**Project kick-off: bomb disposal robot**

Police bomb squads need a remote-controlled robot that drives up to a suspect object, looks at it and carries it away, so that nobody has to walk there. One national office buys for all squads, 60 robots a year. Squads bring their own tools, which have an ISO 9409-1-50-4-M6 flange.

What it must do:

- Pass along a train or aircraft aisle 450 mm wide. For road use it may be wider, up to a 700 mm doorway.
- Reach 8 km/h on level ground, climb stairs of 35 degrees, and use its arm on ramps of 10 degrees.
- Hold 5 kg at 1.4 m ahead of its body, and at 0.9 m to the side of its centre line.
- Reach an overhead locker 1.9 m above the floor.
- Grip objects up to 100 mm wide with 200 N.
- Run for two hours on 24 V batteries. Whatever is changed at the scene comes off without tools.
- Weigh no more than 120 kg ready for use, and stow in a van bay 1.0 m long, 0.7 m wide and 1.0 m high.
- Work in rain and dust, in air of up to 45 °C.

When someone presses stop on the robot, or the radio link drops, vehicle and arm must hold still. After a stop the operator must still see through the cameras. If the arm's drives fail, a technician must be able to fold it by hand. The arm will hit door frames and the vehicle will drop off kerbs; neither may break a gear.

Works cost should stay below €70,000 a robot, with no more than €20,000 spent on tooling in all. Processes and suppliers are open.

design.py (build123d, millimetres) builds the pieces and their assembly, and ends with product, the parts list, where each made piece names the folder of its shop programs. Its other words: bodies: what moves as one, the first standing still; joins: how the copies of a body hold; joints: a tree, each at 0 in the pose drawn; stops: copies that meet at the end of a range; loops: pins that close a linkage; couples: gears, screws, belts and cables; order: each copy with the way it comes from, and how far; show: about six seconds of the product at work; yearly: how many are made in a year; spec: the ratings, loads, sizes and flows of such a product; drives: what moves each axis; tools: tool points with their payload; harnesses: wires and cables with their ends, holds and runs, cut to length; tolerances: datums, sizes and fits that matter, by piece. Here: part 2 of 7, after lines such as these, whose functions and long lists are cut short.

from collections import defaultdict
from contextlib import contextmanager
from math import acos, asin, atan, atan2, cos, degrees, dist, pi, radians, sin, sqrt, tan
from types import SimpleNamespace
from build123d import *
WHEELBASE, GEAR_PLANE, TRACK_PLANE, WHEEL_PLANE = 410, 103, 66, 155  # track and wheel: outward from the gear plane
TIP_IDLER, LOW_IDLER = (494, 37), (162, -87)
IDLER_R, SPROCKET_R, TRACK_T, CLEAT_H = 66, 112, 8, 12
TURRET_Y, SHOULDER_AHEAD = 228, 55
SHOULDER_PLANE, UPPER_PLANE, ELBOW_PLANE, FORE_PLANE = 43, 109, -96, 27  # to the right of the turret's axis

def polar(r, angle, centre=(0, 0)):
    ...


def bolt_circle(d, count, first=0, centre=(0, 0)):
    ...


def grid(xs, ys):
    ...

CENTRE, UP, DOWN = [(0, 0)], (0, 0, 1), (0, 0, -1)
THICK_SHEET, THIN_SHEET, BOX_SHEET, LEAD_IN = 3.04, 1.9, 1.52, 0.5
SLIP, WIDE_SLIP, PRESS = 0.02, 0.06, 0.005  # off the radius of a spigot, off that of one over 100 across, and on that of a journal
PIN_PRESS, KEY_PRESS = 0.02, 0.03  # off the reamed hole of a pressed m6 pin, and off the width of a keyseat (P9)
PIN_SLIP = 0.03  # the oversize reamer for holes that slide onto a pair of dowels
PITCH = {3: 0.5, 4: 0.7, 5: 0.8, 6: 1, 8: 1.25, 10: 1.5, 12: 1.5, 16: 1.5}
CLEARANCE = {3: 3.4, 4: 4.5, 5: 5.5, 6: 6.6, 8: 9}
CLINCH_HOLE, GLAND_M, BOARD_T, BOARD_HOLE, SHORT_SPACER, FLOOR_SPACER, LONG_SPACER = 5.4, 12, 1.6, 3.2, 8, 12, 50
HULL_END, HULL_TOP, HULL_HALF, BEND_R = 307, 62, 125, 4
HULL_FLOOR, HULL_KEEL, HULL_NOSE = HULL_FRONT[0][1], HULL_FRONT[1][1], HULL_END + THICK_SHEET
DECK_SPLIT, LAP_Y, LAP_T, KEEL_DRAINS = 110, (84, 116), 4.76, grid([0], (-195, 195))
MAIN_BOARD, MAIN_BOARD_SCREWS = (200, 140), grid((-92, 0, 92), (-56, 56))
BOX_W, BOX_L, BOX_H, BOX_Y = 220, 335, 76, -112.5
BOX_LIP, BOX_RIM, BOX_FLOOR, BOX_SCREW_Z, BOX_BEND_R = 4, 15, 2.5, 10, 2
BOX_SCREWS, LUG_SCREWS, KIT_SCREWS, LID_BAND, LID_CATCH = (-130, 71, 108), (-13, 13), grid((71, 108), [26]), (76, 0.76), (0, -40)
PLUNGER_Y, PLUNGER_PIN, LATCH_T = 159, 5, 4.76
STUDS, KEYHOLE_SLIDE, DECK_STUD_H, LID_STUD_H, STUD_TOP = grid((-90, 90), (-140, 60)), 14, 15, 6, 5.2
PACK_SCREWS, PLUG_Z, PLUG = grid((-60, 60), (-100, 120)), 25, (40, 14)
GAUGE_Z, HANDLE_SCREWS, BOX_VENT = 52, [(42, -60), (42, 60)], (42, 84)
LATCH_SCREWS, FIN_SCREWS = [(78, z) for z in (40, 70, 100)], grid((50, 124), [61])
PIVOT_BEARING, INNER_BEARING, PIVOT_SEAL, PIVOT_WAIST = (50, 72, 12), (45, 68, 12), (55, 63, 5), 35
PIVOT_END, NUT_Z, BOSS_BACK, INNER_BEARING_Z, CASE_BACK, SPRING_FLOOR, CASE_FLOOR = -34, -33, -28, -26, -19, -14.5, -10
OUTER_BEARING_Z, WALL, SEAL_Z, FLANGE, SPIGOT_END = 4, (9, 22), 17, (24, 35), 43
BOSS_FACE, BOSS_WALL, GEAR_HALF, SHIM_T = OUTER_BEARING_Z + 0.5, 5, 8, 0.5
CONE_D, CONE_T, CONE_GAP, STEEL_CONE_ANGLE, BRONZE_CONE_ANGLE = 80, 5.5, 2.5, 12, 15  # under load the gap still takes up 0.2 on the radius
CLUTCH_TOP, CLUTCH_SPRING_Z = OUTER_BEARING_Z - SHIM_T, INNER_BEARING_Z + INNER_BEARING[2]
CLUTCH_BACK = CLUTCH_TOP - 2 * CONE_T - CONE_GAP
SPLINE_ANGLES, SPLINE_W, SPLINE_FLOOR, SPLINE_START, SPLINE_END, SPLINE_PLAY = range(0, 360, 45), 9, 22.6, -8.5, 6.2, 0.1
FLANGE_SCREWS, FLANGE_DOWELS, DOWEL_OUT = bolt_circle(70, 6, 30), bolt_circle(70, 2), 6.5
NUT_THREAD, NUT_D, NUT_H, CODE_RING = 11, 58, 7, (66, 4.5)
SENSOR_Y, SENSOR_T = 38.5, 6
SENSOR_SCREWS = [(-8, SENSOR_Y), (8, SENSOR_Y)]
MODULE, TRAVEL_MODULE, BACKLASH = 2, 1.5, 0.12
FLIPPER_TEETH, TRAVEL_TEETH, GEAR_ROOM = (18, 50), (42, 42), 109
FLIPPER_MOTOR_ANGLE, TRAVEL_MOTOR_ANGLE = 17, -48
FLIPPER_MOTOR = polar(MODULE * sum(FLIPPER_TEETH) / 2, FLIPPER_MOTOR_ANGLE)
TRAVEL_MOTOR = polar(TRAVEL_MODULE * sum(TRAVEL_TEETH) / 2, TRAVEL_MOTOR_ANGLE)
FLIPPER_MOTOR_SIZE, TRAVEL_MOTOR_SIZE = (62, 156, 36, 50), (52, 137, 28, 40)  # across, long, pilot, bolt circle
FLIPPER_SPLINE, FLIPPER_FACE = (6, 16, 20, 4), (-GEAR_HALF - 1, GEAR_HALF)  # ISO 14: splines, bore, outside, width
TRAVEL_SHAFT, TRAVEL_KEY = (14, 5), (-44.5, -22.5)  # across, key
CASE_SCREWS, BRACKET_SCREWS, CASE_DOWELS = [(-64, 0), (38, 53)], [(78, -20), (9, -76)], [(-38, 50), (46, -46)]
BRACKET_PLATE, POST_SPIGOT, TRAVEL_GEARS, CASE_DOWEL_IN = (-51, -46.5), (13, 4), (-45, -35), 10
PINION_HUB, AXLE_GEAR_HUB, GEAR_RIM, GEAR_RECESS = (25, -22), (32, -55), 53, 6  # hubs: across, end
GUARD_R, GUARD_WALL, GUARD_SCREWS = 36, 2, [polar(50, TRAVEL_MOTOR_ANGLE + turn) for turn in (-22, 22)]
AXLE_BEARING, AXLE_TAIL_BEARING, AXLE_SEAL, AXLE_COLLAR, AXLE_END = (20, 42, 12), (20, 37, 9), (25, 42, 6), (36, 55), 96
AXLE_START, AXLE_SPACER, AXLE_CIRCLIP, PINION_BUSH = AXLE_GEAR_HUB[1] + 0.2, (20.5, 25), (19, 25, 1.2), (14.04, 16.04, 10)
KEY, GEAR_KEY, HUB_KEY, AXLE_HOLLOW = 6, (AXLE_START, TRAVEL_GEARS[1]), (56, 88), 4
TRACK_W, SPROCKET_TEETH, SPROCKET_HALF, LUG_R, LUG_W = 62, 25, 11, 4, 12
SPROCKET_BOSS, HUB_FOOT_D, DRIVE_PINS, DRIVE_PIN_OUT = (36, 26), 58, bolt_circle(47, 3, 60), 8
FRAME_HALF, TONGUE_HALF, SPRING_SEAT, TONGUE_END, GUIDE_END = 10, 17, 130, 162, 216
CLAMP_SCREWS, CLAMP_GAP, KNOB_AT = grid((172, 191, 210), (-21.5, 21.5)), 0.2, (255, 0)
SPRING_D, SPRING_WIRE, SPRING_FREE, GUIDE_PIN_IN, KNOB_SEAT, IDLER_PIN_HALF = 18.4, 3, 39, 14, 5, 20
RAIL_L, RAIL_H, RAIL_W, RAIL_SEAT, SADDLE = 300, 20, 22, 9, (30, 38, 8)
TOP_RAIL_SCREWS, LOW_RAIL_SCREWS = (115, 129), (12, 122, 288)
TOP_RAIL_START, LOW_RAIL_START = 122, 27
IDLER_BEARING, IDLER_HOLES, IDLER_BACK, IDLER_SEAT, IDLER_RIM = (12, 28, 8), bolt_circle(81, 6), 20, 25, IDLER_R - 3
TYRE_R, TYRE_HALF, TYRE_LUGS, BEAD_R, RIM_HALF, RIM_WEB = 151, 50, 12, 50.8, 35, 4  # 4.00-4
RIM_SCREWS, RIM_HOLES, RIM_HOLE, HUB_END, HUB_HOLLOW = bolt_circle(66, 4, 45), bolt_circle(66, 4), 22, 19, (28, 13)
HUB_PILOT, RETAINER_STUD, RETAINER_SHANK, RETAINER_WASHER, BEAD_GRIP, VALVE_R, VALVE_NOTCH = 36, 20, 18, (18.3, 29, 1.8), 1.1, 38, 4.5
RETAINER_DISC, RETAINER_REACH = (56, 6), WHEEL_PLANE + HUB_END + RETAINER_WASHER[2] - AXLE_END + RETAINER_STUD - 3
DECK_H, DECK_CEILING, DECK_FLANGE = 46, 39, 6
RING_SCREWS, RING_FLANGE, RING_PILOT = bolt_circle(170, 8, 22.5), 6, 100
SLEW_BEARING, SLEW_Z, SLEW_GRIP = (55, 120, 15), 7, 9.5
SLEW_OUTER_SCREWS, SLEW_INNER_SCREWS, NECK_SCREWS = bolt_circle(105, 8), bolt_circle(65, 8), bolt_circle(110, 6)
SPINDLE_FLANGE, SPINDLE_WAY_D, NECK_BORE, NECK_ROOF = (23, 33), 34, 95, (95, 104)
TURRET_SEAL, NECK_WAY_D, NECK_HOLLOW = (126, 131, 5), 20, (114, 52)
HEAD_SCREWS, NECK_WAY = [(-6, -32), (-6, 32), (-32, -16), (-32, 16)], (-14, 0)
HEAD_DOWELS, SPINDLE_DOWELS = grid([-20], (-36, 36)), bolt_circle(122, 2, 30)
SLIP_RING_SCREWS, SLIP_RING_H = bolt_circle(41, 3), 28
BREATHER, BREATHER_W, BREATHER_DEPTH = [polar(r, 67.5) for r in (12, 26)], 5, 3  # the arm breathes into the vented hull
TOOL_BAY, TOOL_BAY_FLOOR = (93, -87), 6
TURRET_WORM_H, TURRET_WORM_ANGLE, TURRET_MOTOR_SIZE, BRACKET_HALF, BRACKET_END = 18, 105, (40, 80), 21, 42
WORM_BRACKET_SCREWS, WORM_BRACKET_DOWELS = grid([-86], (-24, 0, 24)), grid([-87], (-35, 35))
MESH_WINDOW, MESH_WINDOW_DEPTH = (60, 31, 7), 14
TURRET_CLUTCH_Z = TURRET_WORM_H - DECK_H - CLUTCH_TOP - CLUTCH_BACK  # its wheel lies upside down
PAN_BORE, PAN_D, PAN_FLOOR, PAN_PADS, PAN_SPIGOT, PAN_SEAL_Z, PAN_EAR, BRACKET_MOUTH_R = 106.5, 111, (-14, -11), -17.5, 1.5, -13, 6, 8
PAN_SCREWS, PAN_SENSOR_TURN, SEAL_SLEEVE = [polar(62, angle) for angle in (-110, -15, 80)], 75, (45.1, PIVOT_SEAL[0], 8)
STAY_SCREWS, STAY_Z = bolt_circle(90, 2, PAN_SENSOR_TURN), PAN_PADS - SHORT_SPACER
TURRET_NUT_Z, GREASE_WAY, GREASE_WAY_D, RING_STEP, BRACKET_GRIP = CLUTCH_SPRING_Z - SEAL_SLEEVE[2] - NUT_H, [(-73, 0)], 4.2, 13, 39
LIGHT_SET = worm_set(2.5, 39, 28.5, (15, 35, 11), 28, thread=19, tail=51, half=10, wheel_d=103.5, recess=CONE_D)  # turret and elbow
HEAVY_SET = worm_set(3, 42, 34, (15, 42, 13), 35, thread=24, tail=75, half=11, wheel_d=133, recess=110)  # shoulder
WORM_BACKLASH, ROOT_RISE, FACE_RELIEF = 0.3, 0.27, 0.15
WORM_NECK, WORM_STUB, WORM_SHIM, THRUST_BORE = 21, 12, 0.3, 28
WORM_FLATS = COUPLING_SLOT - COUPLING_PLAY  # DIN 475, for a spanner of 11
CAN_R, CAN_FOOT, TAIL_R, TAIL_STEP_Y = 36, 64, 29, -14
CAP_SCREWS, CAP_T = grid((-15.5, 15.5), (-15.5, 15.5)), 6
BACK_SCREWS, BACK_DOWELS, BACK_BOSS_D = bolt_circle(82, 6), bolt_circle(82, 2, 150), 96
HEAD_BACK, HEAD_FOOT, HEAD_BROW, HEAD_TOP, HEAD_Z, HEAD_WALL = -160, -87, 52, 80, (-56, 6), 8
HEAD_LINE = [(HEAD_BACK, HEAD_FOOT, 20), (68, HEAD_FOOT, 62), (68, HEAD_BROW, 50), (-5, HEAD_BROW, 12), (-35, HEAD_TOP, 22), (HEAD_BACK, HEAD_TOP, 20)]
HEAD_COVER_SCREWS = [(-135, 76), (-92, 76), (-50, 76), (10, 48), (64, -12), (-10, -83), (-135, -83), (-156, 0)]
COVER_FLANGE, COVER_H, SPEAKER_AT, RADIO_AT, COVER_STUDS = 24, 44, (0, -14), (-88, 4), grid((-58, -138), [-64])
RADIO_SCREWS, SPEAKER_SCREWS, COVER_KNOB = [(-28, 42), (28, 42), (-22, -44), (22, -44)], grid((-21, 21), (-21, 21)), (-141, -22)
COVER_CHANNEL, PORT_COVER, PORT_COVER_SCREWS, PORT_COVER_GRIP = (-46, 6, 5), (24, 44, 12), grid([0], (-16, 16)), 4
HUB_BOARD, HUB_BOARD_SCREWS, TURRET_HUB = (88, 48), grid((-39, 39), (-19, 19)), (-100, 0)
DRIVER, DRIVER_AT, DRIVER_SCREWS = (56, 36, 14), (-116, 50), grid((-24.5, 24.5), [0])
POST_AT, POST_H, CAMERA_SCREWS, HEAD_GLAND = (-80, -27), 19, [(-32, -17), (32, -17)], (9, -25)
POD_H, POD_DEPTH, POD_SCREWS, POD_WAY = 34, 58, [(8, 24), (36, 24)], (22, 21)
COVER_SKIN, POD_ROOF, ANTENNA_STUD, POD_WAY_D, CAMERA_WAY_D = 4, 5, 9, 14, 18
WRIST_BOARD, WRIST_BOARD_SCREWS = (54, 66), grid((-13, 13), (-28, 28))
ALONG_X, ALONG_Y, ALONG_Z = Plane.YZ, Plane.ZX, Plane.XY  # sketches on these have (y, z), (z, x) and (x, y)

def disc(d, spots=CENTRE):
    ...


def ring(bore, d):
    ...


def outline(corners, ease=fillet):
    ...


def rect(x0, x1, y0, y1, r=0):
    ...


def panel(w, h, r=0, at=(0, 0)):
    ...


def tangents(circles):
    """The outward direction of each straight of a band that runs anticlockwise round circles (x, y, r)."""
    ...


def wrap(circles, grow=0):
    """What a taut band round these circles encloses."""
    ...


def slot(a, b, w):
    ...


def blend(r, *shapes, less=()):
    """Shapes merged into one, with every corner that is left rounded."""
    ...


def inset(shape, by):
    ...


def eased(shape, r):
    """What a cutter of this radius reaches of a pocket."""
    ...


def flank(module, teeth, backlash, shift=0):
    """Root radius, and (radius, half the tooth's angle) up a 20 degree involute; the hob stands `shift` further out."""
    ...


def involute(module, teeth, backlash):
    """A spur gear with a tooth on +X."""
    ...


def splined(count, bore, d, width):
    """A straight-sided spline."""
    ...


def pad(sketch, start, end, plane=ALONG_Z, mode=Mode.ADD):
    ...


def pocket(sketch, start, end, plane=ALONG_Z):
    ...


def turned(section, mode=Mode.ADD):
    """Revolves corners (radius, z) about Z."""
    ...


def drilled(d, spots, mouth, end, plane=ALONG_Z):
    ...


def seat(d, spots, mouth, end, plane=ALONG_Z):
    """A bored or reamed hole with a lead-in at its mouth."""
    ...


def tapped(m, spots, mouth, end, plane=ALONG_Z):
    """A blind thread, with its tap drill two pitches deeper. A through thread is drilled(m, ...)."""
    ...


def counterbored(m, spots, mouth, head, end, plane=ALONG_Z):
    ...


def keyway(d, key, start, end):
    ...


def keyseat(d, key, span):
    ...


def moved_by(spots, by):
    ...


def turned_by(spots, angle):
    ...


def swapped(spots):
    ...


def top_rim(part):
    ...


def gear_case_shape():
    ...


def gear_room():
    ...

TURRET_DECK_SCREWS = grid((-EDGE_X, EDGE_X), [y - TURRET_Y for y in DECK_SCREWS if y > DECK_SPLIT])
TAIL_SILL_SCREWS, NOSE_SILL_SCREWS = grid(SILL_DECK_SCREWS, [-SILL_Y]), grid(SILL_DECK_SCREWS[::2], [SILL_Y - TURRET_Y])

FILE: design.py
def make_battery_cover():
    """A lid with four flanges folded down, which close its corners."""
    t, r = BOX_SHEET, BOX_BEND_R
    corner = r + t + 0.5

    def channel(width):
        x, top = width / 2, BOX_H - t
        return [(-x, BOX_LIP, 0), (-x, BOX_H, r + t), (x, BOX_H, r + t), (x, BOX_LIP, 0),
                (x - t, BOX_LIP, 0), (x - t, top, r), (t - x, top, r), (t - x, BOX_LIP, 0)]

    with BuildPart() as cover:
        pad(outline(channel(BOX_L)), corner - BOX_W / 2, BOX_W / 2 - corner, ALONG_X)
        pad(outline([(z, x, size) for x, z, size in channel(BOX_W)]), corner - BOX_L / 2, BOX_L / 2 - corner, ALONG_Y)
        for side in (-1, 1):
            pad(panel(t, BOX_L, at=(side * (BOX_W - t) / 2, 0)), BOX_LIP, BOX_H - corner)
            pad(panel(BOX_W - 2 * t - 1, t, at=(0, side * (BOX_L - t) / 2)), BOX_LIP, BOX_H - corner)
        drilled(CLINCH_HOLE, STUDS, BOX_H, BOX_H - t)
        drilled(CLEARANCE[4], grid(BOX_SCREWS + LUG_SCREWS, [BOX_SCREW_Z]), -BOX_W, BOX_W, ALONG_X)
        drilled(CLEARANCE[PLUNGER_PIN], [(PLUNGER_Y, BOX_SCREW_Z)], -BOX_W, 0, ALONG_X)
        drilled(CLINCH_HOLE, FIN_SCREWS + KIT_SCREWS, -BOX_W, 0, ALONG_X)
        pocket(panel(2 * PLUG_Z + PLUG[1] + 1, PLUG[0] + 1, 3), 0, BOX_L, ALONG_Y)
        pocket(panel(22, 66, 4, (GAUGE_Z, 0)), 0, -BOX_L, ALONG_Y)
        drilled(CLEARANCE[4], HANDLE_SCREWS, 0, -BOX_L, ALONG_Y)
        drilled(GLAND_M + 0.3, [BOX_VENT], 0, -BOX_L, ALONG_Y)
    return cover.part


def board(size, corner, screws):
    with BuildPart() as part:
        pad(panel(*size, corner), 0, BOARD_T)
        drilled(BOARD_HOLE, screws, 0, BOARD_T)
    return part.part


def make_main_board():
    return board(MAIN_BOARD, 4, MAIN_BOARD_SCREWS)


def make_turret_board():
    return board(HUB_BOARD, 5, HUB_BOARD_SCREWS)


def make_elbow_board():
    return board(HUB_BOARD, 6, HUB_BOARD_SCREWS)


def make_wrist_board():
    return board(WRIST_BOARD, 15, WRIST_BOARD_SCREWS)


# ======================================================================== Corner drives

def inner_bearing_seat():
    seat(INNER_BEARING[1], CENTRE, SPRING_FLOOR, INNER_BEARING_Z)
    drilled(CODE_RING[0] + 0.6, CENTRE, SPRING_FLOOR, BOSS_BACK)
    tapped(3, SENSOR_SCREWS, BOSS_BACK, BOSS_BACK + 8)


def make_gear_case():
    d, _, pilot, circle = FLIPPER_MOTOR_SIZE
    far_motor = disc(TRAVEL_MOTOR_SIZE[0] + 1, [(-TRAVEL_MOTOR[0], TRAVEL_MOTOR[1])])  # the tail of the other side's travel motor
    with BuildPart() as case:
        pad(gear_case_shape(), CASE_BACK, WALL[0])
        pad(blend(0, wrap([(0, 0, CONE_D / 2), (9, SENSOR_Y, 6), (-9, SENSOR_Y, 6)]), less=[disc(d + 1, [FLIPPER_MOTOR])]), CASE_BACK, BOSS_BACK)
        pocket(far_motor, BOSS_BACK, CASE_BACK + 1.5)
        pocket(gear_room(), WALL[0], CASE_FLOOR)
        pocket(blend(7, disc(GEAR_ROOM), less=[Rot(0, 0, FLIPPER_MOTOR_ANGLE) * rect(44, 60, -40, 40)]), CASE_FLOOR, SPRING_FLOOR)
        inner_bearing_seat()
        seat(pilot, [FLIPPER_MOTOR], CASE_BACK, CASE_FLOOR)
        counterbored(5, bolt_circle(circle, 4, FLIPPER_MOTOR_ANGLE + 45, FLIPPER_MOTOR), CASE_FLOOR, CASE_BACK + 4, CASE_BACK)
        drilled(CLEARANCE[8], CASE_SCREWS + BRACKET_SCREWS, CASE_BACK, WALL[0])
        seat(POST_SPIGOT[0], BRACKET_SCREWS, CASE_BACK, CASE_BACK + POST_SPIGOT[1] + 0.5)
        seat(6 + PIN_SLIP, CASE_DOWELS, WALL[0], CASE_BACK)
        drilled(3, GUARD_SCREWS, CASE_BACK, CASE_FLOOR)
    return case.part


def clutch_journal(bore, level=0, end=PIVOT_END):
    """Corners of a pivot from its threaded end to its spline, which starts far enough on for the spring to follow a worn cone."""
    thread, spline = INNER_BEARING[0] / 2, PIVOT_BEARING[0] / 2
    return [(bore / 2, level + end, LEAD_IN), (thread, level + end, 1), (thread, level + SPLINE_START), (spline, level + SPLINE_START, LEAD_IN)]


def clutch_slots(level=0):
    """The eight grooves of a pivot's spline."""
    groove = rect(-SPLINE_W / 2, SPLINE_W / 2, level + SPLINE_START - 4, level + SPLINE_END, 2.5)
    for angle in SPLINE_ANGLES:
        pocket(groove, 30, SPLINE_FLOOR, ALONG_X.rotated((0, 0, angle)))


def cone_bore():
    half = (SPLINE_W - SPLINE_PLAY) / 2
    teeth = [Rot(0, 0, angle) * rect(SPLINE_FLOOR + SPLINE_PLAY, 30, -half, half) for angle in SPLINE_ANGLES]
    return blend(0, disc(PIVOT_BEARING[0] + SPLINE_PLAY), less=teeth)


def cone_taper(angle):
    return [(CONE_D / 2, 0), (CONE_D / 2 - CONE_T * tan(radians(angle)), CONE_T)]


def clutch_cone(angle):
    """Two slide on a pivot's spline and wedge into its gear from either side. They work in the gear's grease."""
    with BuildPart() as cone:
        turned([(0, 0), *cone_taper(angle), (0, CONE_T)])
        pocket(cone_bore(), 0, CONE_T)
    return cone.part


def make_steel_cone():
    return clutch_cone(STEEL_CONE_ANGLE)


def make_bronze_cone():
    return clutch_cone(BRONZE_CONE_ANGLE)


def cone_seats(angle):
    """Corners (radius, z) of a gear's two hollow cones."""
    waist = (CLUTCH_BACK + CLUTCH_TOP) / 2
    return [(CONE_D / 2, CLUTCH_BACK), (CONE_D / 2 - (CLUTCH_TOP - waist) * tan(radians(angle)), waist), (CONE_D / 2, CLUTCH_TOP)]


def clutch_bore(angle, half, recess):
    turned([(0, CLUTCH_BACK), *cone_seats(angle), (0, CLUTCH_TOP)], Mode.SUBTRACT)
    drilled(recess, CENTRE, CLUTCH_TOP, half)
    drilled(recess, CENTRE, CLUTCH_BACK, CLUTCH_BACK - half)


def make_flipper_gear():
    with BuildPart() as gear:
        pad(involute(MODULE, FLIPPER_TEETH[1], BACKLASH), -GEAR_HALF, GEAR_HALF)
        clutch_bore(BRONZE_CONE_ANGLE, GEAR_HALF, PIVOT_BEARING[1] + 2 * BOSS_WALL + 2)
    return gear.part


def bored_gear(module, teeth, span, bore, hub=None):
    """hub: (across, end)."""
    start, end = (min(span[0], hub[1]), max(span[1], hub[1])) if hub else span
    pad(involute(module, teeth, BACKLASH), *span)
    if hub:
        pad(disc(hub[0]), start, end)
    seat(bore, CENTRE, start, end)
    seat(bore, CENTRE, end, start)
    return start, end


def keyed_gear(module, teeth, span, bore, key, hub=None, holes=None):
    """holes: (across, bolt circle) of eight that lighten its web."""
    with BuildPart() as gear:
        keyway(bore, key, *bored_gear(module, teeth, span, bore, hub))
        if holes:
            face, way = (span[1], -1) if hub[1] > span[1] else (span[0], 1)
            pocket(ring(hub[0], GEAR_RIM), face, face + way * GEAR_RECESS)
            drilled(holes[0], bolt_circle(holes[1], 8, 22.5), *span)
    return gear.part


def pinion_spline(stock=0):
    """stock: what stays on its bore until it is ground."""
    count, bore, d, width = FLIPPER_SPLINE
    return splined(count, bore - 2 * stock, d + 0.3, width + 0.05)


def make_flipper_pinion():
    with BuildPart() as pinion:
        bored_gear(MODULE, FLIPPER_TEETH[0], FLIPPER_FACE, FLIPPER_SPLINE[1])
        pocket(pinion_spline(), *FLIPPER_FACE)
    return pinion.part


def make_travel_pinion():
    return keyed_gear(TRAVEL_MODULE, TRAVEL_TEETH[0], TRAVEL_GEARS, *TRAVEL_SHAFT, PINION_HUB, (11, 40))


def make_axle_gear():
    return keyed_gear(TRAVEL_MODULE, TRAVEL_TEETH[1], TRAVEL_GEARS, AXLE_BEARING[0], KEY, AXLE_GEAR_HUB, (9, 43))


def make_axle():
    """It ends inside the track's width; a slip-on wheel is drawn against its sprocket by the thread in its end."""
    r, collar, start, clip = AXLE_BEARING[0] / 2, AXLE_SEAL[0] / 2, AXLE_START, TRACK_PLANE + SPROCKET_BOSS[1]
    with BuildPart() as axle:
        turned([(0, start), (r, start, LEAD_IN), (r, AXLE_COLLAR[0]), (collar, AXLE_COLLAR[0], LEAD_IN), (collar, AXLE_COLLAR[1]),
                (r - SLIP, AXLE_COLLAR[1]), (r - SLIP, AXLE_END, LEAD_IN), (0, AXLE_END)])
        pocket(ring(AXLE_CIRCLIP[0], 2 * r), clip, clip + AXLE_CIRCLIP[2] + 0.1)  # DIN 471
        tapped(6, CENTRE, start, start + 13)
        tapped(10, CENTRE, AXLE_END, AXLE_END - 22)
        drilled(10 - PITCH[10], CENTRE, AXLE_END, AXLE_HOLLOW)
        for span in ((GEAR_KEY[0] - KEY, GEAR_KEY[1]), HUB_KEY):
            keyseat(2 * r, KEY, span)
    return axle.part


def make_axle_spacer():
    """Takes the clamp of the axle's end screw from one inner ring to the other."""
    with BuildPart() as spacer:
        pad(ring(*AXLE_SPACER), PIVOT_END + AXLE_TAIL_BEARING[2], FLANGE[0])
    return spacer.part


def make_pivot_tube():
    journal, land, bore, waist = PIVOT_BEARING[0] / 2, PIVOT_SEAL[0] / 2, AXLE_BEARING[1] / 2, PIVOT_WAIST / 2
    shoulder, inner_seat = OUTER_BEARING_Z + PIVOT_BEARING[2], PIVOT_END + AXLE_TAIL_BEARING[2]
    with BuildPart() as tube:
        turned([*clutch_journal(AXLE_TAIL_BEARING[1]), (journal, shoulder), (land, shoulder), (land, FLANGE[0]),
                (42, FLANGE[0], 0.5), (42, FLANGE[1], 0.5), (journal - SLIP, FLANGE[1]), (journal - SLIP, SPIGOT_END, LEAD_IN),
                (bore, SPIGOT_END, LEAD_IN), (bore, FLANGE[0]), (waist, FLANGE[0]), (waist, inner_seat), (AXLE_TAIL_BEARING[1] / 2, inner_seat)])
        drilled(8, FLANGE_SCREWS, *FLANGE)
        seat(8 - PIN_PRESS, FLANGE_DOWELS, FLANGE[1], FLANGE[0])
        clutch_slots()
    return tube.part


def bracket_shape(grow=0):
    return wrap([(*BRACKET_SCREWS[0], 8.5), (*TRAVEL_MOTOR, GUARD_R), (*BRACKET_SCREWS[1], 8.5), (*TRAVEL_MOTOR, GUARD_R)], grow)


def make_motor_bracket():
    """The spigots on its posts set the travel gears' centres; its plate is the lid of their guard."""
    _, _, pilot, circle = TRAVEL_MOTOR_SIZE
    back, front = BRACKET_PLATE
    with BuildPart() as bracket:
        pad(bracket_shape(), back, front)
        pad(disc(16, BRACKET_SCREWS), front, CASE_BACK)
        pad(disc(POST_SPIGOT[0] - 2 * SLIP, BRACKET_SCREWS), CASE_BACK, CASE_BACK + POST_SPIGOT[1])
        drilled(CLEARANCE[8], BRACKET_SCREWS, back, CASE_FLOOR)
        seat(pilot, [TRAVEL_MOTOR], back, front)
        counterbored(4, bolt_circle(circle, 4, TRAVEL_MOTOR_ANGLE + 45, TRAVEL_MOTOR), front, back + 3, back)
    return bracket.part


def make_gear_guard():
    """Shuts the travel gears in with their grease, between the gear case and the motor bracket."""
    lid, dome, hub = BRACKET_PLATE[1], AXLE_GEAR_HUB[1] - 6.5, AXLE_GEAR_HUB[0] + 2
    both = blend(4, disc(2 * GUARD_R), disc(2 * GUARD_R, [TRAVEL_MOTOR]))
    with BuildPart() as guard:
        pad(both, lid - GUARD_WALL, CASE_BACK)
        pad(disc(hub + 2 * GUARD_WALL), lid, dome - GUARD_WALL)
        pocket(inset(both, GUARD_WALL), lid, CASE_BACK - GUARD_WALL)
        drilled(hub, CENTRE, lid, dome)
        pocket(bracket_shape(0.3), lid, lid - GUARD_WALL)
        drilled(CONE_D + 0.6, CENTRE, BOSS_BACK - 0.2, CASE_BACK)
        pocket(panel(24, 16, at=(0, SENSOR_Y)), BOSS_BACK, BOSS_BACK - SENSOR_T - 0.4)
        drilled(CLEARANCE[3], GUARD_SCREWS, CASE_BACK - GUARD_WALL, CASE_BACK)
    return guard.part


# ======================================================================== Flippers and wheels

TRACK_WHEELS = [(0, 0, SPROCKET_R), (*LOW_IDLER, IDLER_R), (*TIP_IDLER, IDLER_R)]
_, LOW_RUN, TOP_RUN = tangents(TRACK_WHEELS)
TOP_RAIL = Rot(0, 0, TOP_RUN - 90) * Pos(TOP_RAIL_START, SPROCKET_R - RAIL_H)
LOW_RAIL = Pos(TIP_IDLER) * Rot(0, 0, LOW_RUN - 90) * Pos(LOW_RAIL_START, IDLER_R - RAIL_H)


def on_rail(rail, x, y=0):
    return tuple((rail * Pos(x, y)).position)[:2]


def make_flipper_root():
    """Cranked round the sprocket; its channel guides the frame's tongue."""
    back, front, half = FLANGE[1] - TRACK_PLANE, -17, 26
    with BuildPart() as root:
        pad(blend(20, disc(92), rect(0, GUIDE_END, -half, half, 3)), back, FRAME_HALF)
        pocket(rect(-50, SPROCKET_R + 5, -50, 50), FRAME_HALF, front)
        pocket(rect(SPRING_SEAT + 2, GUIDE_END, -half, half), back, front)
        pocket(rect(SPRING_SEAT, GUIDE_END + 10, -TONGUE_HALF - 0.05, TONGUE_HALF + 0.05, 7), FRAME_HALF, -FRAME_HALF)
        pocket(rect(SPROCKET_R, GUIDE_END, -half, half), FRAME_HALF, FRAME_HALF - CLAMP_GAP)
        pocket(rect(52, 106, -16, 16, 7), front, back + 5)
        seat(PIVOT_BEARING[0], CENTRE, back, front)
        counterbored(8, FLANGE_SCREWS, front, back + 6, back)
        seat(8 + PIN_SLIP, FLANGE_DOWELS, back, back + DOWEL_OUT + 0.5)
        tapped(4, CLAMP_SCREWS, FRAME_HALF - CLAMP_GAP, FRAME_HALF - 11)
    return root.part


def make_flipper_frame():
    foot = (on_rail(TOP_RAIL, TOP_RAIL_SCREWS[1] + 8), on_rail(TOP_RAIL, TOP_RAIL_SCREWS[0] - 8))
    sole = (on_rail(LOW_RAIL, RAIL_L + 40), on_rail(LOW_RAIL, -40))
    corners = [(*sole[0], 12), (*sole[1], 12), (*on_rail(LOW_RAIL, -50, -67), 18), (*on_rail(LOW_RAIL, -14, -67), 18),
               (*on_rail(LOW_RAIL, 15, -31), 20), (360, -30, 10), (276, 3, 10), (273, 24, 10), foot[0], foot[1],
               (237, TONGUE_HALF, 7), (TONGUE_END, TONGUE_HALF, 2), (TONGUE_END, -TONGUE_HALF, 2), (250, -TONGUE_HALF, 10),
               (*on_rail(LOW_RAIL, 208, -31), 10), (*on_rail(LOW_RAIL, RAIL_L - 15, -31), 20),
               (*on_rail(LOW_RAIL, RAIL_L + 14, -67), 18), (*on_rail(LOW_RAIL, RAIL_L + 50, -67), 18)]
    web = outline([(*on_rail(LOW_RAIL, 282, -4), 7), (*on_rail(LOW_RAIL, 128, -4), 7), (*on_rail(LOW_RAIL, 128, -29), 7),
                   (268, -4, 7), (*on_rail(LOW_RAIL, 200, -27), 14), (*on_rail(LOW_RAIL, 282, -27), 7)])
    hollows = [web, rect(TONGUE_END + 26, 244, 4 - TONGUE_HALF, TONGUE_HALF - 4, 7)]
    hollows += [LOW_RAIL * rect(*span, -27, -4, 7) for span in ((-35, 6), (18, 116), (294, RAIL_L + 35))]
    with BuildPart() as frame:
        pad(outline(corners), -FRAME_HALF, FRAME_HALF)
        drilled(24, [TIP_IDLER, LOW_IDLER], -FRAME_HALF, FRAME_HALF)
        for side in (-1, 1):
            for hollow in hollows:
                pocket(hollow, side * FRAME_HALF, side * 1.5)
            pocket(slot((248, 52), (246, 62), 9), side * FRAME_HALF, side * (FRAME_HALF - 1))
            seat(IDLER_BEARING[1], [TIP_IDLER, LOW_IDLER], side * FRAME_HALF, side * (FRAME_HALF - IDLER_BEARING[2]))
        seat(12 - PIN_PRESS, CENTRE, TONGUE_END, TONGUE_END + GUIDE_PIN_IN + 3, ALONG_X)
        drilled(6, [KNOB_AT], -FRAME_HALF, FRAME_HALF)
        drilled(9, [(262, 22)], -FRAME_HALF, FRAME_HALF)
        for rail, screws in ((TOP_RAIL, TOP_RAIL_SCREWS), (LOW_RAIL, LOW_RAIL_SCREWS)):
            tapped(5, grid([0], screws), 0, -13, Plane(rail * ALONG_Y.location))
    return frame.part


def make_clamp_plate():
    """Once the spring has tensioned the track, it locks the tongue, which stands proud of its channel."""
    with BuildPart() as plate:
        pad(rect(CLAMP_SCREWS[0][0] - 6, GUIDE_END, -27.5, 27.5, 3), 0, THICK_SHEET)
        drilled(CLEARANCE[4], CLAMP_SCREWS, 0, THICK_SHEET)
    return plate.part


def make_track_spring():
    with BuildPart() as spring:
        pad(ring(SPRING_D - 2 * SPRING_WIRE, SPRING_D), 0, TONGUE_END - SPRING_SEAT)
    return spring.part


def make_frame_knob():
    """A lever bears on it to draw the frame back against its spring when the track is changed."""
    with BuildPart() as knob:
        turned([(0, 0), (14, 0, 0.5), (14, 12, 2), (0, 12)])
        counterbored(6, CENTRE, 12, KNOB_SEAT, 0)
    return knob.part


def rail_bar(screws):
    """Grooved for the track's lugs, and hollow from below between its screws."""
    top, stations = RAIL_H - 0.2, [-2, *screws, RAIL_L + 2]
    pad(outline([(0, 0), (RAIL_L, 0), (RAIL_L, top, 3), (0, top, 3)], chamfer), -RAIL_W / 2, RAIL_W / 2)
    pocket(panel(LUG_W + 2, 3 * RAIL_L), top, RAIL_H - LUG_R - 1, ALONG_Y)
    for start, end in zip(stations, stations[1:]):
        if end - start > 50:
            pocket(slot((0, start + 18), (0, end - 18), LUG_W + 2), 0, 11, ALONG_Y)
    counterbored(5, grid([0], screws), top, RAIL_SEAT, 0, ALONG_Y)


def make_slide_rail():
    with BuildPart() as rail:
        rail_bar(LOW_RAIL_SCREWS)
    return rail.part


def make_top_rail():
    length, width, height = SADDLE
    with BuildPart() as rail:
        middle = sum(TOP_RAIL_SCREWS) / 2
        side = [(RAIL_W / 2, middle - length), (RAIL_W / 2, middle - length / 2, 7), (width / 2, middle - length / 2), (width / 2, middle + length / 2),
                (RAIL_W / 2, middle + length / 2, 7), (RAIL_W / 2, middle + length)]
        pad(outline(side + [(-z, *rest) for z, *rest in reversed(side)]), 0, height, ALONG_Y)
        rail_bar(TOP_RAIL_SCREWS)
    return rail.part


def make_idler_disc():
    face, back, web = TRACK_W / 2, IDLER_BACK, 26.5
    with BuildPart() as idler:
        turned([(0, FRAME_HALF), (8.5, FRAME_HALF), (8.5, 12), (15, 12, 1), (15, back), (IDLER_RIM, back, 1), (IDLER_RIM, face, 1),
                (IDLER_RIM - 4, face), (IDLER_RIM - 4, face - 1.5), (12, face - 1.5, 1), (12, IDLER_SEAT), (0, IDLER_SEAT)])
        pocket(ring(36, 2 * IDLER_RIM - 6), back, web)
        drilled(32, IDLER_HOLES, back, face)
        seat(IDLER_BEARING[0], CENTRE, FRAME_HALF, IDLER_PIN_HALF + 0.5)
        drilled(CLEARANCE[6], CENTRE, FRAME_HALF, face)
    return idler.part

def make_idler_pin():
    r, end, collar = IDLER_BEARING[0] / 2, IDLER_PIN_HALF, FRAME_HALF - IDLER_BEARING[2]
    with BuildPart() as pin:
        turned([(0, -end), (r, -end, LEAD_IN), (r, -collar), (r + 1.5, -collar), (r + 1.5, collar), (r, collar), (r, end, LEAD_IN), (0, end)])
        for side in (-1, 1):
            tapped(6, CENTRE, side * end, side * (end - 14))
    return pin.part


def make_sprocket():
    """A circlip keeps it on the axle. Its boss centres a slip-on wheel, and three pins drive it."""
    half, notch, (boss, end) = SPROCKET_HALF, 2 * LUG_R + 2, SPROCKET_BOSS
    with BuildPart() as sprocket:
        turned([(0, -half), (SPROCKET_R, -half, 1), (SPROCKET_R, half, 1), (boss / 2 - SLIP, half), (boss / 2 - SLIP, end, 1), (0, end)])
        drilled(notch, bolt_circle(2 * SPROCKET_R, SPROCKET_TEETH), -half, half)
        pocket(ring(HUB_FOOT_D, 2 * SPROCKET_R - 15), half, 3 - half)
        drilled(56, bolt_circle(136, 6), -half, half)
        seat(AXLE_BEARING[0], CENTRE, -half, end)
        seat(6 - PIN_PRESS, DRIVE_PINS, -half, half)
        keyway(AXLE_BEARING[0], KEY, -half, end)
    return sprocket.part


def make_wheel_hub():
    start, socket, bore, flange = TRACK_PLANE + SPROCKET_HALF - WHEEL_PLANE, SPROCKET_BOSS[0] / 2, RETAINER_SHANK / 2 + 0.25, -RIM_WEB - 8
    with BuildPart() as hub:
        turned([(socket, start, 1), (HUB_FOOT_D / 2, start, 0.5), (HUB_FOOT_D / 2, start + 10), (socket + 3, start + 10), (socket + 3, flange),
                (40, flange), (40, -RIM_WEB, 0.5), (HUB_PILOT / 2 - SLIP, -RIM_WEB), (HUB_PILOT / 2 - SLIP, HUB_END, 1), (bore, HUB_END),
                (bore, HUB_HOLLOW[1]), (HUB_HOLLOW[0] / 2, HUB_HOLLOW[1]), (HUB_HOLLOW[0] / 2, flange), (socket, flange)])
        drilled(6, RIM_SCREWS, flange, -RIM_WEB)
        drilled(6.1, DRIVE_PINS, start, start + DRIVE_PIN_OUT + 0.5)
    return hub.part


def valve_way():
    return blend(0, disc(RIM_HOLE, RIM_HOLES[:1]), rect(VALVE_R, BEAD_R, -VALVE_NOTCH, VALVE_NOTCH))


def make_rim_half():
    """Two go into the tyre back to back; their notches close round the valve."""
    bore, well, bead = HUB_PILOT / 2, BEAD_R - 2.5, RIM_HALF - 4
    with BuildPart() as rim:  # bead seat for a 4.00-4 tyre
        turned([(bore, 0), (BEAD_R, 0, LEAD_IN), (BEAD_R, bead), (57, bead, 1), (57, RIM_HALF, 1), (well, RIM_HALF, 1.5), (well, RIM_WEB),
                (bore, RIM_WEB, LEAD_IN)])
        drilled(CLEARANCE[6], RIM_SCREWS, 0, RIM_WEB)
        drilled(RIM_HOLE, RIM_HOLES[1:], 0, RIM_WEB)
        pocket(valve_way(), 0, VALVE_NOTCH)
    return rim.part


def retainer_disc():
    """Three lobes, one of them notched."""
    flats = [Rot(0, 0, angle) * rect(25.5, 40, -20, 20) for angle in (30, 150, 270)]
    return blend(0, disc(RETAINER_DISC[0]), less=flats + [slot((0, 25), (0, 35), 9)])


def make_wheel_retainer():
    tip, shank = -RETAINER_REACH, RETAINER_SHANK / 2
    with BuildPart() as retainer:
        turned([(0, tip), (5, tip, 1), (5, tip + RETAINER_STUD + 4), (shank, tip + RETAINER_STUD + 6), (shank, 0), (16, 0), (16, 22, 1), (0, 22)])
        pad(retainer_disc(), 0, RETAINER_DISC[1])
        for side in (-1, 1):
            pocket(rect(side * 12, side * 20, -20, 20), 22, 8)
    return retainer.part


# ======================================================================== Turret

def make_turret_deck():
    back, front, nose = DECK_SPLIT - TURRET_Y, HULL_NOSE - TURRET_Y, 97
    side = HULL_HALF - 4
    tower = wrap([(-side, back + 4.5, 4), (side, back + 4.5, 4), (side, -62, 4), (0, 0, nose), (-side, -62, 4)])
    room = [(-110, back + 5, 10), (110, back + 5, 10), (110, -40, 10), (82, 48, 20), (55, 70, 20), (-55, 70, 20), (-82, 48, 20), (-110, -40, 10)]
    with BuildPart() as deck:
        pad(tower, DECK_FLANGE, DECK_H)
        chamfer(top_rim(deck), 1.5)
        pad(blend(7, rect(-HULL_HALF - 0.5, HULL_HALF + 0.5, back, front, 3), disc(2 * nose + 2)), 0, DECK_FLANGE)
        pocket(outline(room), 0, DECK_CEILING)
        pocket(outline([(-106, back + 9, 10), (-35, back + 9, 10), (-35, -88, 10), (-106, -38, 10)]), DECK_CEILING, DECK_H - 3)
        seat(RING_PILOT, CENTRE, DECK_H, DECK_CEILING)
        seat(PAN_D, CENTRE, DECK_CEILING, DECK_CEILING + PAN_SPIGOT + 0.1)
        drilled(4, turned_by(PAN_SCREWS, TURRET_WORM_ANGLE), DECK_CEILING, DECK_H)
        drilled(GREASE_WAY_D, turned_by(GREASE_WAY, TURRET_WORM_ANGLE), DECK_CEILING, DECK_H)
        tapped(6, RING_SCREWS, DECK_H, DECK_H - 9)
        drilled(6, turned_by(WORM_BRACKET_SCREWS, TURRET_WORM_ANGLE), DECK_CEILING, DECK_H)
        seat(6 - PIN_PRESS, turned_by(WORM_BRACKET_DOWELS, TURRET_WORM_ANGLE), DECK_CEILING, DECK_H)
        drilled(6, [TOOL_BAY], DECK_H, DECK_CEILING)
        counterbored(5, TURRET_DECK_SCREWS, DECK_H, DECK_FLANGE, 0)
        counterbored(4, NOSE_SILL_SCREWS, DECK_FLANGE, DECK_FLANGE - 1, 0)
    return deck.part


def make_tool_bay():
    """A pot for short tools, which are stowed and put into the gripper by hand. They stay below its rim, over which the turret sweeps."""
    with BuildPart() as bay:
        turned([(CLEARANCE[6] / 2, 0), (27, 0, 0.5), (27, 62), (30, 62, 0.5), (30, 78, 0.5), (28, 78), (28, 88, 0.5), (24, 88, 2),
                (24, TOOL_BAY_FLOOR), (CLEARANCE[6] / 2, TOOL_BAY_FLOOR)])
    return bay.part


def make_turret_ring():
    bore, top, pilot = SLEW_BEARING[1] / 2, SLEW_Z + SLEW_BEARING[2], RING_PILOT / 2 - SLIP
    with BuildPart() as part:
        turned([(45, -4), (pilot, -4, LEAD_IN), (pilot, 0), (92.5, 0), (92.5, RING_FLANGE, 1), (78, RING_FLANGE), (78, RING_STEP, 2),
                (TURRET_SEAL[0] / 2, RING_STEP), (TURRET_SEAL[0] / 2, top, LEAD_IN), (bore, top, LEAD_IN), (bore, SLEW_Z), (45, SLEW_Z)])
        drilled(CLEARANCE[6], RING_SCREWS, 0, RING_FLANGE)
        drilled(5, SLEW_OUTER_SCREWS, SLEW_Z, 0)
        drilled(5, turned_by(GREASE_WAY, TURRET_WORM_ANGLE), RING_STEP, 0)
    return part.part


def make_turret_spindle():
    race, (under, top), shoulder = SLEW_Z + SLEW_BEARING[2], SPINDLE_FLANGE, TURRET_CLUTCH_Z + OUTER_BEARING_Z
    pilot, rim = SLEW_BEARING[0] / 2, TURRET_SEAL[1] / 2 - WIDE_SLIP
    with BuildPart() as spindle:
        turned([*clutch_journal(SPINDLE_WAY_D, TURRET_CLUTCH_Z, TURRET_NUT_Z - 1), (PIVOT_BEARING[0] / 2, shoulder), (pilot - 0.3, shoulder),
                (pilot - 0.3, SLEW_Z + 1), (pilot, SLEW_Z + 2), (pilot, race), (38, race), (38, under), (rim, under), (rim, top, LEAD_IN),
                (SPINDLE_WAY_D / 2, top)])
        drilled(5, SLEW_INNER_SCREWS, race, top)
        counterbored(6, NECK_SCREWS, under, top - 3.5, top)
        seat(5 - PIN_PRESS, SPINDLE_DOWELS, top, under)
        tapped(3, SLIP_RING_SCREWS, top, top - 7)
        pocket(slot(*BREATHER, BREATHER_W), top, top - BREATHER_DEPTH)
        clutch_slots(TURRET_CLUTCH_Z)
    return spindle.part


def neck_hollow():
    return blend(7, disc(NECK_HOLLOW[0]), less=[slot(spot, (2 * spot[0], 2 * spot[1]), 14) for spot in NECK_SCREWS])


def make_turret_neck():
    skirt, foot, (ceiling, top) = TURRET_SEAL[1] / 2, SPINDLE_FLANGE[1], NECK_ROOF
    with BuildPart() as neck:
        turned([(skirt, 14, LEAD_IN), (68.5, 14), (68.5, 36), (51.5, 74), (51.5, top, 1), (0, top), (0, ceiling), (NECK_BORE / 2, ceiling),
                (NECK_BORE / 2, foot), (skirt, foot)])
        pocket(neck_hollow(), foot, NECK_HOLLOW[1])
        tapped(6, NECK_SCREWS, foot, foot + 10.5)
        seat(5, SPINDLE_DOWELS, foot, foot + 6)
        drilled(CLEARANCE[8], HEAD_SCREWS, top, ceiling)
        seat(8 - PIN_PRESS, HEAD_DOWELS, top, ceiling)
        drilled(NECK_WAY_D, [NECK_WAY], top, ceiling)
    return neck.part


def hob_rise(gears, z):
    """How much further out the flanks stand off the wheel's middle: they wrap the worm, and ease off at the faces to let grease in."""
    return z ** 2 / (2 * gears.hob_r) * (1 - FACE_RELIEF * (z / gears.half) ** 2)


def hob_setting(rise):
    """Backlash and shift of the section in which the flanks have risen so far."""
    shift = ROOT_RISE * rise  # the roots, which bear nothing, rise less than the flanks
    return WORM_BACKLASH - 2 * (rise - shift) * tan(radians(20)), shift


def wheel_blank(gears):
    with BuildPart() as blank:
        pad(disc(gears.wheel_d), -gears.half, gears.half)
        clutch_bore(STEEL_CONE_ANGLE, gears.half, gears.recess)
    return blank.part


def throated_wheel(gears):
    """Its gaps curve round the worm, right-handed at the lead angle; a tooth lies on +X."""
    pitch, sections = 360 / gears.teeth, []
    for z in ((gears.half + 0.3) * k / 3 for k in range(-3, 4)):
        _, curve = flank(gears.module, gears.teeth, *hob_setting(hob_rise(gears, z)))
        curve.append((1.5 * curve[-1][0] - curve[-2][0] / 2, 1.5 * curve[-1][1] - curve[-2][1] / 2))
        near, far = [polar(r, angle) for r, angle in curve], [polar(r, pitch - angle) for r, angle in curve]
        with BuildSketch() as gap:
            with BuildLine():
                Spline(*near)
                Polyline(near[-1], polar(curve[-1][0] + 2, pitch / 2), far[-1])
                Spline(*far[::-1])
                Line(far[0], near[0])
            make_face()
        sections.append(Pos(0, 0, z) * Rot(0, 0, pitch * z * tan(radians(gears.helix)) / gears.lead) * gap.sketch)
    cut = loft(sections)
    with BuildPart() as wheel:
        add(wheel_blank(gears))
        Torus(-gears.x, gears.throat_r, mode=Mode.SUBTRACT)
        with PolarLocations(0, gears.teeth):
            add(cut, mode=Mode.SUBTRACT)
    return wheel.part


def make_worm_wheel():
    return throated_wheel(LIGHT_SET)


def make_shoulder_worm_wheel():
    return throated_wheel(HEAVY_SET)


def worm_flats(gears):
    """From each end of a worm inward."""
    return [(gears.journal + WORM_STUB, gears.journal + 1), (-gears.tail, WORM_STUB - 1 - gears.tail)]


def worm_blank(gears):
    journal, neck = gears.bearing[0] / 2 + PRESS, WORM_NECK / 2

    def half(end):
        return [(gears.worm_d / 2 + gears.module, gears.thread, 1.5), (neck, gears.thread, 0), (neck, gears.shoulder, 0),
                (journal, gears.shoulder, 0), (journal, end, LEAD_IN), (0, end, 0)]

    with BuildPart() as blank:
        turned(half(gears.journal + WORM_STUB) + [(r, -z, size) for r, z, size in reversed(half(gears.tail))])
        for span, side in grid(worm_flats(gears), (-1, 1)):
            pocket(rect(side * WORM_FLATS / 2, side * 10, -10, 10), *span)
    return blank.part


def worm(gears):
    """Right-handed. The flats take the gearmotor at one end and, in the arm, a rescue crank or spanner at the other."""
    root, depth = gears.worm_d / 2 - 1.25 * gears.module, 2.5 * gears.module
    mouth = gears.root_w / 2 + depth * tan(radians(20))
    gap = Plane.XZ * outline([(root, -gears.root_w / 2), (root + depth, -mouth), (root + depth, mouth), (root, gears.root_w / 2)])
    groove = sweep(gap, Helix(gears.lead, gears.lead, gears.worm_d / 2), is_frenet=True)
    with BuildPart() as part:
        add(worm_blank(gears))
        for lead in range(-3, 3):
            add(Pos(0, 0, lead * gears.lead) * groove, mode=Mode.SUBTRACT)
    return part.part


def make_worm():
    return worm(LIGHT_SET)


def make_shoulder_worm():
    return worm(HEAVY_SET)


def make_worm_bracket():
    """The wheel reaches the worm through a milled window, so that the bore doesn't run out in a feather edge."""
    x, half = LIGHT_SET.x, BRACKET_HALF
    beside_wheel = blend(BRACKET_MOUTH_R, rect(-PAN_D, x + half, -PAN_D, PAN_D), less=[disc(PAN_BORE)])
    with BuildPart() as bracket:
        pad(rect(-94, x + half, -BRACKET_END, BRACKET_END, 2) & beside_wheel, -half, half)
        for end in (-1, 1):
            seat(LIGHT_SET.bearing[1], [(0, x)], end * BRACKET_END, 0, ALONG_Y)
            tapped(4, moved_by(CAP_SCREWS, (0, x)), end * BRACKET_END, end * (BRACKET_END - 8), ALONG_Y)
        pocket(panel(*MESH_WINDOW), x + half, x + half - MESH_WINDOW_DEPTH, ALONG_X)
        counterbored(6, WORM_BRACKET_SCREWS, -half, half - BRACKET_GRIP, half)
        drilled(GREASE_WAY_D, GREASE_WAY, half, 0)
        seat(6 + PIN_SLIP, WORM_BRACKET_DOWELS, half, -half)
    return bracket.part


def make_bracket_cap():
    tail = BRACKET_END - LIGHT_SET.tail - 1
    with BuildPart() as cap:
        pad(panel(2 * BRACKET_HALF - 1, 2 * BRACKET_HALF - 1, 4), -CAP_T, 0)
        pad(ring(THRUST_BORE, LIGHT_SET.bearing[1] - 2 * SLIP), 0, BRACKET_END - LIGHT_SET.journal - WORM_SHIM)
        pad(disc(23), -CAP_T, tail - 2)
        drilled(17, CENTRE, 0, tail)
        drilled(CLEARANCE[4], CAP_SCREWS, -CAP_T, 0)
    return cap.part


def make_gear_pan():
    """With the deck and the worm bracket it shuts the turret's wheel and clutch in with their grease. The turret's sensor hangs under it."""
    (under, floor), ceiling, seal_top = PAN_FLOOR, BRACKET_HALF, PAN_SEAL_Z + PIVOT_SEAL[2]

    def toward_worm(x):
        return rect(-PAN_D, x, -PAN_D, PAN_D)

    bracket, wall, sole = toward_worm(LIGHT_SET.x + BRACKET_HALF + 0.1), disc(PAN_D - 2 * WIDE_SLIP), disc(PAN_BORE - 0.2)
    flange = blend(10, wall, *[wrap([(0, 0, 40), (*spot, 5)]) for spot in PAN_SCREWS])
    with BuildPart() as pan:
        pad(blend(0, wall, less=[bracket]), under, ceiling + PAN_SPIGOT)
        pad(blend(0, flange, less=[bracket]), ceiling - PAN_EAR, ceiling)
        drilled(PAN_BORE, CENTRE, floor, ceiling + PAN_SPIGOT)
        pad(blend(BRACKET_MOUTH_R, toward_worm(PAN_D) - bracket, sole) & wall, under, floor)
        pad(blend(0, sole & toward_worm(-28), less=[disc(CODE_RING[0] + 1)]), PAN_PADS, under)
        pocket(toward_worm(-49), under - 0.5, floor)
        pad(disc(PIVOT_SEAL[1] + 6), floor, seal_top)
        pad(disc(8, STAY_SCREWS), PAN_PADS, under)
        seat(PIVOT_SEAL[1], CENTRE, seal_top, PAN_SEAL_Z)
        drilled(NUT_D + 2, CENTRE, under, floor)
        drilled(3, STAY_SCREWS + turned_by(SENSOR_SCREWS, PAN_SENSOR_TURN), PAN_PADS, floor)
        drilled(CLEARANCE[4], PAN_SCREWS, ceiling - PAN_EAR, ceiling)
    return pan.part


def make_seal_sleeve():
    """Passes the turret's clutch nut's push through the gear pan's seal, so that the clutch is set from outside."""
    bore, d, length = SEAL_SLEEVE
    with BuildPart() as sleeve:
        turned([(bore / 2, 0), (d / 2, 0, 1), (d / 2, length), (bore / 2, length, LEAD_IN)])
    return sleeve.part


def make_slip_ring_stay():
    with BuildPart() as stay:
        pad(wrap([(*STAY_SCREWS[0], 5), (0, 0, 13), (*STAY_SCREWS[1], 5), (0, 0, 13)]), -THIN_SHEET, 0)
        drilled(12.5, CENTRE, -THIN_SHEET, 0)
        drilled(CLEARANCE[3], STAY_SCREWS, -THIN_SHEET, 0)
    return stay.part


def encoder_room():
    return blend(3, disc(70), rect(-15, 15, 20, SENSOR_Y + 7, 4.5))


SLOPE_FOOT, SLOPE_TOP = (Vector(x, y, sum(HEAD_Z) / 2) for x, y, _ in HEAD_LINE[3:5])
HEAD_SLOPE = Plane((SLOPE_FOOT + SLOPE_TOP) / 2, SLOPE_FOOT - SLOPE_TOP, Vector(UP).cross(SLOPE_FOOT - SLOPE_TOP))


def make_turret_head():
    left, right = HEAD_Z
    boss, sole = SHOULDER_PLANE + BOSS_BACK, HEAD_FOOT + 14
    room = blend(7, inset(outline(HEAD_LINE), HEAD_WALL), less=[outline([(-125, HEAD_FOOT), (15, HEAD_FOOT), (-12, sole), (-98, sole)])])
    with BuildPart() as head:
        pad(outline(HEAD_LINE), left, right)
        pad(disc(100), right, boss)
        pocket(room, left, 0)
        for span in ((-48, -7), (7, 59)):
            pocket(rect(HEAD_BACK + HEAD_WALL / 2, HEAD_BACK + 40, *span, 10), left, 0)
        pocket(encoder_room(), boss, 0)
        drilled(CLEARANCE[6], BACK_SCREWS, boss, 0)
        seat(6 - PIN_PRESS, BACK_DOWELS, boss, 0)
        pocket(rect(HEAVY_SET.x - 22, HEAVY_SET.x + 22, CAN_FOOT - 7, HEAD_TOP + 20, 10), right, right - 3)  # clears the shoulder's can
        drilled(3, moved_by(HUB_BOARD_SCREWS, TURRET_HUB) + moved_by(DRIVER_SCREWS, DRIVER_AT), 0, right)
        tapped(4, HEAD_COVER_SCREWS, left, left + 8)
        drilled(8, moved_by(HEAD_SCREWS, (0, -SHOULDER_AHEAD)), HEAD_FOOT, sole, ALONG_Y)
        seat(8 + PIN_SLIP, moved_by(HEAD_DOWELS, (0, -SHOULDER_AHEAD)), HEAD_FOOT, sole, ALONG_Y)
        drilled(NECK_WAY_D, moved_by([NECK_WAY], (0, -SHOULDER_AHEAD)), HEAD_FOOT, sole, ALONG_Y)
        drilled(4, [(POST_AT[1] - y, POST_AT[0] + x) for x, y in CAMERA_SCREWS], HEAD_TOP, HEAD_TOP - 10, ALONG_Y)
        drilled(CAMERA_WAY_D, swapped([POST_AT]), HEAD_TOP, HEAD_TOP - 10, ALONG_Y)
        drilled(GLAND_M, swapped([HEAD_GLAND]), HEAD_BROW, HEAD_BROW - 10, ALONG_Y)
        drilled(3, PORT_COVER_SCREWS, 0, -HEAD_WALL - 1, HEAD_SLOPE)
        drilled(CLEARANCE[5], [(HEAD_FOOT + z, -y) for y, z in POD_SCREWS], HEAD_BACK, HEAD_BACK + 10, ALONG_X)
        drilled(POD_WAY_D, [(HEAD_FOOT + POD_WAY[1], -POD_WAY[0])], HEAD_BACK, HEAD_BACK + 14, ALONG_X)
    return head.part


def make_head_cover():
    """Drawn with its joint face at z = 0 and its outside toward -Z. A channel parts the loudspeaker's raised panel from the radio's."""
    shape, (x, width, depth) = outline(HEAD_LINE), COVER_CHANNEL
    grille = [spot for k in range(1, 7) for spot in bolt_circle(7 * k, 6 * k, 0, SPEAKER_AT)] + [SPEAKER_AT]
    with BuildPart() as cover:
        pad(shape, 0, -COVER_FLANGE)
        pad(inset(shape, 8.5), -COVER_FLANGE, -COVER_H)
        chamfer(cover.faces().sort_by(Axis.Z)[0].edges(), 4)
        pocket(inset(shape, HEAD_WALL), 0, COVER_SKIN - COVER_FLANGE)
        pocket(inset(shape, 12), 0, COVER_SKIN + depth - COVER_H)
        for side in (-1, 1):
            pocket(eased(inset(shape, 12) & rect(x + side * (width / 2 + 3), side * 200, -200, 200), 7), 0, COVER_SKIN - COVER_H)
        pocket(panel(width, 400, at=(x, 0)), -COVER_H, depth - COVER_H)
        drilled(2, grille, -COVER_H, 0)
        drilled(CLEARANCE[3], moved_by(SPEAKER_SCREWS, SPEAKER_AT), -COVER_H, 0)
        drilled(3, moved_by(RADIO_SCREWS, RADIO_AT), -COVER_H, 0)
        pocket(panel(44, 64, 7, RADIO_AT), -COVER_H, 0)
        seat(6 - PIN_PRESS, COVER_STUDS, -COVER_H, 0)
        drilled(5, [COVER_KNOB], -COVER_H, 0)
        drilled(CLEARANCE[4], HEAD_COVER_SCREWS, 0, -COVER_FLANGE)
    return cover.part


def make_accessory_clamp():
    """With the two pins below it, it holds a sensor or a second radio on the cover."""
    with BuildPart() as clamp:
        pad(outline([(-22, -20, 2), (16, -20, 8), (16, 20, 8), (-22, 20, 2)]), 0, THICK_SHEET)
        drilled(CLEARANCE[5], CENTRE, 0, THICK_SHEET)
    return clamp.part


def make_port_cover():
    """A hood on the head's slope, where an accessory's socket can be fitted."""
    width, length, height = PORT_COVER
    with BuildPart() as cover:
        pad(panel(width, length, 4), 0, height)
        chamfer(top_rim(cover), 1.5)
        counterbored(3, PORT_COVER_SCREWS, height, PORT_COVER_GRIP, 0)
        drilled(18, CENTRE, 0, height - 3)
    return cover.part


def pod_shape():
    return outline([(0, -62, 3), (0, 77, 3), (-POD_DEPTH, 77, 30), (-POD_DEPTH, -62, 24)])
